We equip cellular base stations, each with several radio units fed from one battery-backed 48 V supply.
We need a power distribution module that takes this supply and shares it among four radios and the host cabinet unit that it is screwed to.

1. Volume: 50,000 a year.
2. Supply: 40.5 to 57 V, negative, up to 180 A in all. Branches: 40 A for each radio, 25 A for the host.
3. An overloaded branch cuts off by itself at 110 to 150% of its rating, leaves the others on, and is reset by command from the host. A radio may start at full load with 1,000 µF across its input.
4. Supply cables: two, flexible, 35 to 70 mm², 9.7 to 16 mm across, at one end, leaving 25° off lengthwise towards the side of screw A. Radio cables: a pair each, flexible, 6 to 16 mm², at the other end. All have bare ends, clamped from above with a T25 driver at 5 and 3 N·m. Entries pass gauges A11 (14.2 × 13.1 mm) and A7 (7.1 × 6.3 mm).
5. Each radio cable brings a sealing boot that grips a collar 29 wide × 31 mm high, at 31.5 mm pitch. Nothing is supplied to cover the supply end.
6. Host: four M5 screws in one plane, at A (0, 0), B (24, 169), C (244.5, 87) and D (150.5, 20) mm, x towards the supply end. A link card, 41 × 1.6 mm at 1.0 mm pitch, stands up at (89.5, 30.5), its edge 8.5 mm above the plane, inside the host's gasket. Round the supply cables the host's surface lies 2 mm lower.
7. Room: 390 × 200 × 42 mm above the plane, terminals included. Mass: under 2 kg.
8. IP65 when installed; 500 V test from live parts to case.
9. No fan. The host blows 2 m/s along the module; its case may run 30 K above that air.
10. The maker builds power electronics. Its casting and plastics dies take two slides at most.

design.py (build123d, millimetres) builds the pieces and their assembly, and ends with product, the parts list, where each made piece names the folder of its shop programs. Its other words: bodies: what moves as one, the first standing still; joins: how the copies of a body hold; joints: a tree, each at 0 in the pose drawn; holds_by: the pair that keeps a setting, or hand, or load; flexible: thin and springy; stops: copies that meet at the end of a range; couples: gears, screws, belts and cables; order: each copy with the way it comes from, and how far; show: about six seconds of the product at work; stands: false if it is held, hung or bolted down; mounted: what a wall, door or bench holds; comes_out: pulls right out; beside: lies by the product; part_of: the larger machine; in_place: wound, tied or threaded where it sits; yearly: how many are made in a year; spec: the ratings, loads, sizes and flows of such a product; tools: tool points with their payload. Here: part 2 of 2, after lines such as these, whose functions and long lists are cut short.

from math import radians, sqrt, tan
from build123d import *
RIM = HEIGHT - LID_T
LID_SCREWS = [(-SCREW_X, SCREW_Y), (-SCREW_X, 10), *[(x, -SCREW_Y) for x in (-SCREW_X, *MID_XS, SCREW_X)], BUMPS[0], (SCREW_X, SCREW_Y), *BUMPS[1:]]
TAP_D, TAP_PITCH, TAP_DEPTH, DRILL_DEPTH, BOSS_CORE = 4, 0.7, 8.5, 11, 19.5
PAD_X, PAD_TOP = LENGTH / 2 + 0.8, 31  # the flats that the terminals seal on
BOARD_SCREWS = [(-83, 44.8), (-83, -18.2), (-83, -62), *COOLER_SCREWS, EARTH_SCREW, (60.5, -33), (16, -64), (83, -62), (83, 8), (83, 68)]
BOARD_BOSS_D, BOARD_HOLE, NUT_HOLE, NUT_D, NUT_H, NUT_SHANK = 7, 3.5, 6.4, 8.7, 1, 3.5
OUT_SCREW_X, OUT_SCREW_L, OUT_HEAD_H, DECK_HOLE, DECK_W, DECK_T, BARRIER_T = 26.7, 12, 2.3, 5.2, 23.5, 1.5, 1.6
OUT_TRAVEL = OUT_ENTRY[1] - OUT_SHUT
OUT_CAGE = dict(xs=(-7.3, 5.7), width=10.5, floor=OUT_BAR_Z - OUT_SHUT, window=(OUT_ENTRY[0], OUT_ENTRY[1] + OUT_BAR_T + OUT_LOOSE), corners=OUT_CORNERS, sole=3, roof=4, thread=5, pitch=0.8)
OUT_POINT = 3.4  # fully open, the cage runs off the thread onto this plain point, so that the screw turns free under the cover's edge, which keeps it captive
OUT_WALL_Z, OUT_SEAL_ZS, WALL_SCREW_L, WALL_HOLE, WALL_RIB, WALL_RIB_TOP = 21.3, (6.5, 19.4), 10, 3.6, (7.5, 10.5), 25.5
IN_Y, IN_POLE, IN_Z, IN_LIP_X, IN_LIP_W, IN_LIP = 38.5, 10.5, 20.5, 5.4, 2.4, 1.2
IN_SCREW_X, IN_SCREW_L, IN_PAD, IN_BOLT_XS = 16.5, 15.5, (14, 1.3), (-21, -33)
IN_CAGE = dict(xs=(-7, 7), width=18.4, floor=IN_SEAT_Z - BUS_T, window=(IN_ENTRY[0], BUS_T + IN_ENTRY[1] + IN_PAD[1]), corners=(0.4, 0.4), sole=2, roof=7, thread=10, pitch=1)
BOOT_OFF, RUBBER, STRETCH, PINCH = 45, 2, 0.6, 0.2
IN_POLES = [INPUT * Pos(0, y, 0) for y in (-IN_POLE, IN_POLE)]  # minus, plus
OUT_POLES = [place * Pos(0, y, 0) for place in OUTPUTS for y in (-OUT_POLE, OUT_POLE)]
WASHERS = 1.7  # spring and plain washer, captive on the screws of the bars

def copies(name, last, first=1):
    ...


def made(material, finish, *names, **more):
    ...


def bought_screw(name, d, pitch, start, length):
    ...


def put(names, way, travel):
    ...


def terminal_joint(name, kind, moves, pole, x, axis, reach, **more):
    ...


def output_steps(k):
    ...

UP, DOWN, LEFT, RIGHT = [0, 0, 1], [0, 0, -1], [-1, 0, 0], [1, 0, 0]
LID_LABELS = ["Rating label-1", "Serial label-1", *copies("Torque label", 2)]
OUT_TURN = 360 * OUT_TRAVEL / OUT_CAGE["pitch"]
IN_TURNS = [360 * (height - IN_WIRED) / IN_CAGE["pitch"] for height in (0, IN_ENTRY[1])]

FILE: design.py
OUT_JOINTS = [terminal_joint(f"Output {k}", "hinge", f"Output screw-{k}", pole, OUT_SCREW_X, UP, [0, OUT_TURN]) for k, pole in enumerate(OUT_POLES, 1)]
CAGE_JOINTS = [terminal_joint(f"Cage {k}", "slide", f"Output cage-{k}", pole, OUT_SCREW_X, DOWN, [0, OUT_TRAVEL]) for k, pole in enumerate(OUT_POLES, 1)]
IN_JOINTS = [terminal_joint(f"Input {k}", "screw", f"Input screw-{k}", pole, IN_SCREW_X, UP, IN_TURNS, pitch=IN_CAGE["pitch"], after={"boot": BOOT_OFF}) for k, pole in enumerate(IN_POLES, 1)]
JOINTS = OUT_JOINTS + CAGE_JOINTS + IN_JOINTS

OPENED = {joint["name"]: joint["range"][1] for joint in OUT_JOINTS + IN_JOINTS}

product = {
    "name": "48 V DC power distribution module",
    "yearly": 50000,
    "pieces": {
        **made("aluminium A380", "aluminium", "Housing", threads=[
            {"male": False, "d": TAP_D, "pitch": TAP_PITCH, "from": [x, y, RIM], "to": [x, y, RIM - TAP_DEPTH]} for x, y in LID_SCREWS]),
        **made("aluminium A380", "aluminium", "Lid"),
        **made("PBT-GF30 V0", "black plastic", "Output cover", "Output insulator", "Input insulator", "Card funnel"),
        **made("sintered steel", "zinc steel", "Output cage", "Input cage"),
        **made("copper", "tin", "Output bar", "Input bar", "Supply busbar", "Return busbar"),
        **made("rubber EPDM", "black rubber", "Input boot"),
        **made("silicone", "black rubber", "Lid gasket"),
        **made("foam", "black rubber", "Socket seal", "Output seal", "Input seal"),  # closed-cell silicone sponge
        **made("silicone", "grey rubber", "Thermal pad"),  # soft and ceramic-filled, 3 W/mK
        **made("PC V0", "black plastic", "Output sheet", "Input sheet"),
        **made("PET", "white plastic", "Rating label", "Serial label", "Torque label", "Channel label"),
        **made("FR4", "green plastic", "Main board", "Link card"),
        "Lid screw": bought_screw("countersunk screw ISO 14581 M4 x 10, hexalobular T20", 4, 0.7, 2.7, 10),
        "Output screw": bought_screw("terminal screw M5 x 12 with plain point, hexalobular T25", 5, 0.8, 0, OUT_SCREW_L - OUT_POINT),
        "Input screw": bought_screw("terminal set screw M10 x 1 x 15.5 with captive hardened swivel pad 14, hexalobular T25", 10, 1, 0, IN_SCREW_L - IN_PAD[1]),
        "Bar screw": bought_screw("pan head screw M4 x 8 with captive spring and plain washer, hexalobular T20", 4, 0.7, 0, 8 - WASHERS),
        "Busbar screw": bought_screw("pan head screw M4 x 10 with captive spring and plain washer, hexalobular T20", 4, 0.7, 0, 10 - WASHERS),
        "Board screw": bought_screw("thread-rolling pan head screw DIN 7500 M3 x 6, hexalobular T10", 3, -0.5, 0, 6),
        "Wall screw": bought_screw("thread-rolling pan head screw DIN 7500 M3 x 10, hexalobular T10", 3, -0.5, 0, WALL_SCREW_L),
        "Board nut": {"bought": "flanged reflow power terminal M4 for circuit boards, 70 A", "material": "brass C360", "finish": "tin",
                      "threads": [{"male": False, "d": 4, "pitch": 0.7, "from": [0, 0, NUT_H], "to": [0, 0, -NUT_SHANK]}]},
        "Card socket": {"bought": "card-edge socket 2 x 36 at 1.0 pitch, surface mount with pegs and lead-in, 1.5 A a contact (42 A a pole)", "material": "PPS-GF40", "finish": "black plastic", "grams": 4},
        "Vent": {"bought": "self-adhesive membrane vent 10, IP67", "material": "PET", "finish": "white plastic", "grams": 0.1},
        "Cable tie": {"bought": "cable tie 3.6 x 140, nylon, 180 N", "material": "PA6", "finish": "black plastic", "flexible": True}},
    "bodies": {"frame": ["Housing-1"], "boot": ["Input boot-1", "Cable tie-1"],
               **{joint["moves"]: [joint["moves"]] for joint in JOINTS}},
    "joins": [*[[name, "Main board-1", "solder"] for name in ("Supply busbar-1", "Return busbar-1", "Card socket-1", *copies("Board nut", 8))],
              *[[f"Output insulator-{k // 2 + 1}", f"Output bar-{k + 1}", "overmould"] for k in range(8)],
              *[[f"Output cover-{k}", f"Output insulator-{k}", "snap"] for k in range(1, 5)],
              *[[name, "Input insulator-1", "glue"] for name in copies("Input bar", 2)],  # epoxy, which shuts water out
              ["Card funnel-1", "Card socket-1", "glue"],
              *[[name, "Housing-1", "glue"] for name in ("Output sheet-1", "Input sheet-1", "Vent-1", "Thermal pad-1")],  # the pad is only tacky, and the board presses it down
              *[[name, "Lid-1", "glue"] for name in LID_LABELS],
              *[[f"Channel label-{k}", f"Output cover-{k}", "glue"] for k in range(1, 5)],
              ["Cable tie-1", "Input boot-1", "clamp"]],
    "joints": [*JOINTS, {"name": "boot", "type": "slide", "on": "frame", "moves": "boot", "at": [PAD_X, IN_Y, IN_Z], "axis": RIGHT, "range": [0, BOOT_OFF],
                         "comes_out": True, "holds_by": ["Input boot-1", "Input insulator-1"]}],  # on cables, its tie is cut first and then renewed
    "couples": [{"follows": cage["name"], "drive": screw["name"], "ratio": OUT_CAGE["pitch"] / 360, "between": [cage["moves"], screw["moves"]]} for cage, screw in zip(CAGE_JOINTS, OUT_JOINTS)],
    "stops": [*[{"joint": f"Cage {k}", "at": at, "between": [f"Output cage-{k}", f"Output bar-{k}"]} for k in range(1, 9) for at in (0, OUT_TRAVEL)],
              *[{"joint": f"Input {k}", "at": at, "between": [f"Input screw-{k}", f"Input {name}-{k}"]} for k in (1, 2) for at, name in zip(IN_TURNS, ("bar", "cage"))]],
    "order": [
        {"put": ["Housing-1"]},
        put(["Output sheet-1", "Input sheet-1", "Vent-1", "Thermal pad-1", "Socket seal-1"], UP, 35),
        {"group": "input", "steps": [{"put": ["Input insulator-1"]}, put(copies("Input cage", 2), RIGHT, 25),
                                     {"put": copies("Input screw", 2), "path": [[0, 0, -10], [25, 0, 0]]},  # from inside the cages
                                     put(copies("Input bar", 2), RIGHT, 75), put(["Input seal-1"], LEFT, 45)]},
        put(["@input"], RIGHT, 125),
        {"group": "board", "steps": [{"put": ["Main board-1"]}, put(["Supply busbar-1", "Return busbar-1", *copies("Board nut", 8)], UP, 10), put(["Card socket-1"], DOWN, 10), put(["Card funnel-1"], DOWN, 10)]},
        put(["@board"], UP, 40),
        put([*copies("Board screw", len(BOARD_SCREWS)), *copies("Busbar screw", 4)], UP, 35),
        put(copies("Wall screw", 10, 9), RIGHT, 40),  # the terminals are fixed to the walls last, so that no lap is strained
        put(["Output seal-1"], LEFT, 10),
        *[step for k in range(1, 5) for step in output_steps(k)],
        put(copies("Bar screw", 8), UP, 35), put(copies("Wall screw", 8), LEFT, 45),
        put(copies("Output cage", 8), LEFT, 20), put(copies("Output screw", 8), UP, 15), put(copies("Output cover", 4), LEFT, 35),
        put(["Lid gasket-1"], UP, 10), put(["Lid-1"], UP, 15), put(copies("Lid screw", 10), UP, 15),
        put([*LID_LABELS, *copies("Channel label", 4)], UP, 10),
        put(["Input boot-1"], RIGHT, 110), {"put": ["Cable tie-1"], "in_place": "tied"},
        put(["Link card-1"], UP, 10)],
    "show": [{"move": {"boot": BOOT_OFF}, "seconds": 1}, {"move": OPENED, "seconds": 2}, {"move": dict.fromkeys(OPENED, 0), "seconds": 2}, {"move": {"boot": 0}, "seconds": 1}],
    "part_of": "base station system module", "stands": False, "mounted": ["Housing-1"], "beside": ["Link card-1"],
    "spec": {"volts": 48, "watts": 32, "grams": 1670,  # the watts are its loss at full load
             "air": {"in": LEFT, "watts": 32, "rise": 10, "m_s": 2},  # the host's fans blow over the shut case and along its fins
             "ip": 65,  # once the installer's boots are on the outputs and the host's gasket is under the socket
             "loads": [{"joint": "Output 1", "newton_metres": 3}, {"joint": "Input 1", "newton_metres": 5}],
             "swap": {"pull": UP, "grip": "Housing-1", "tools": True},  # with the feed off, and the cables and the host's four screws out
             "amps": {**dict.fromkeys(["Supply busbar-1", "Return busbar-1", *copies("Input bar", 2)], 180), **dict.fromkeys(copies("Output bar", 8), 40)}},
}
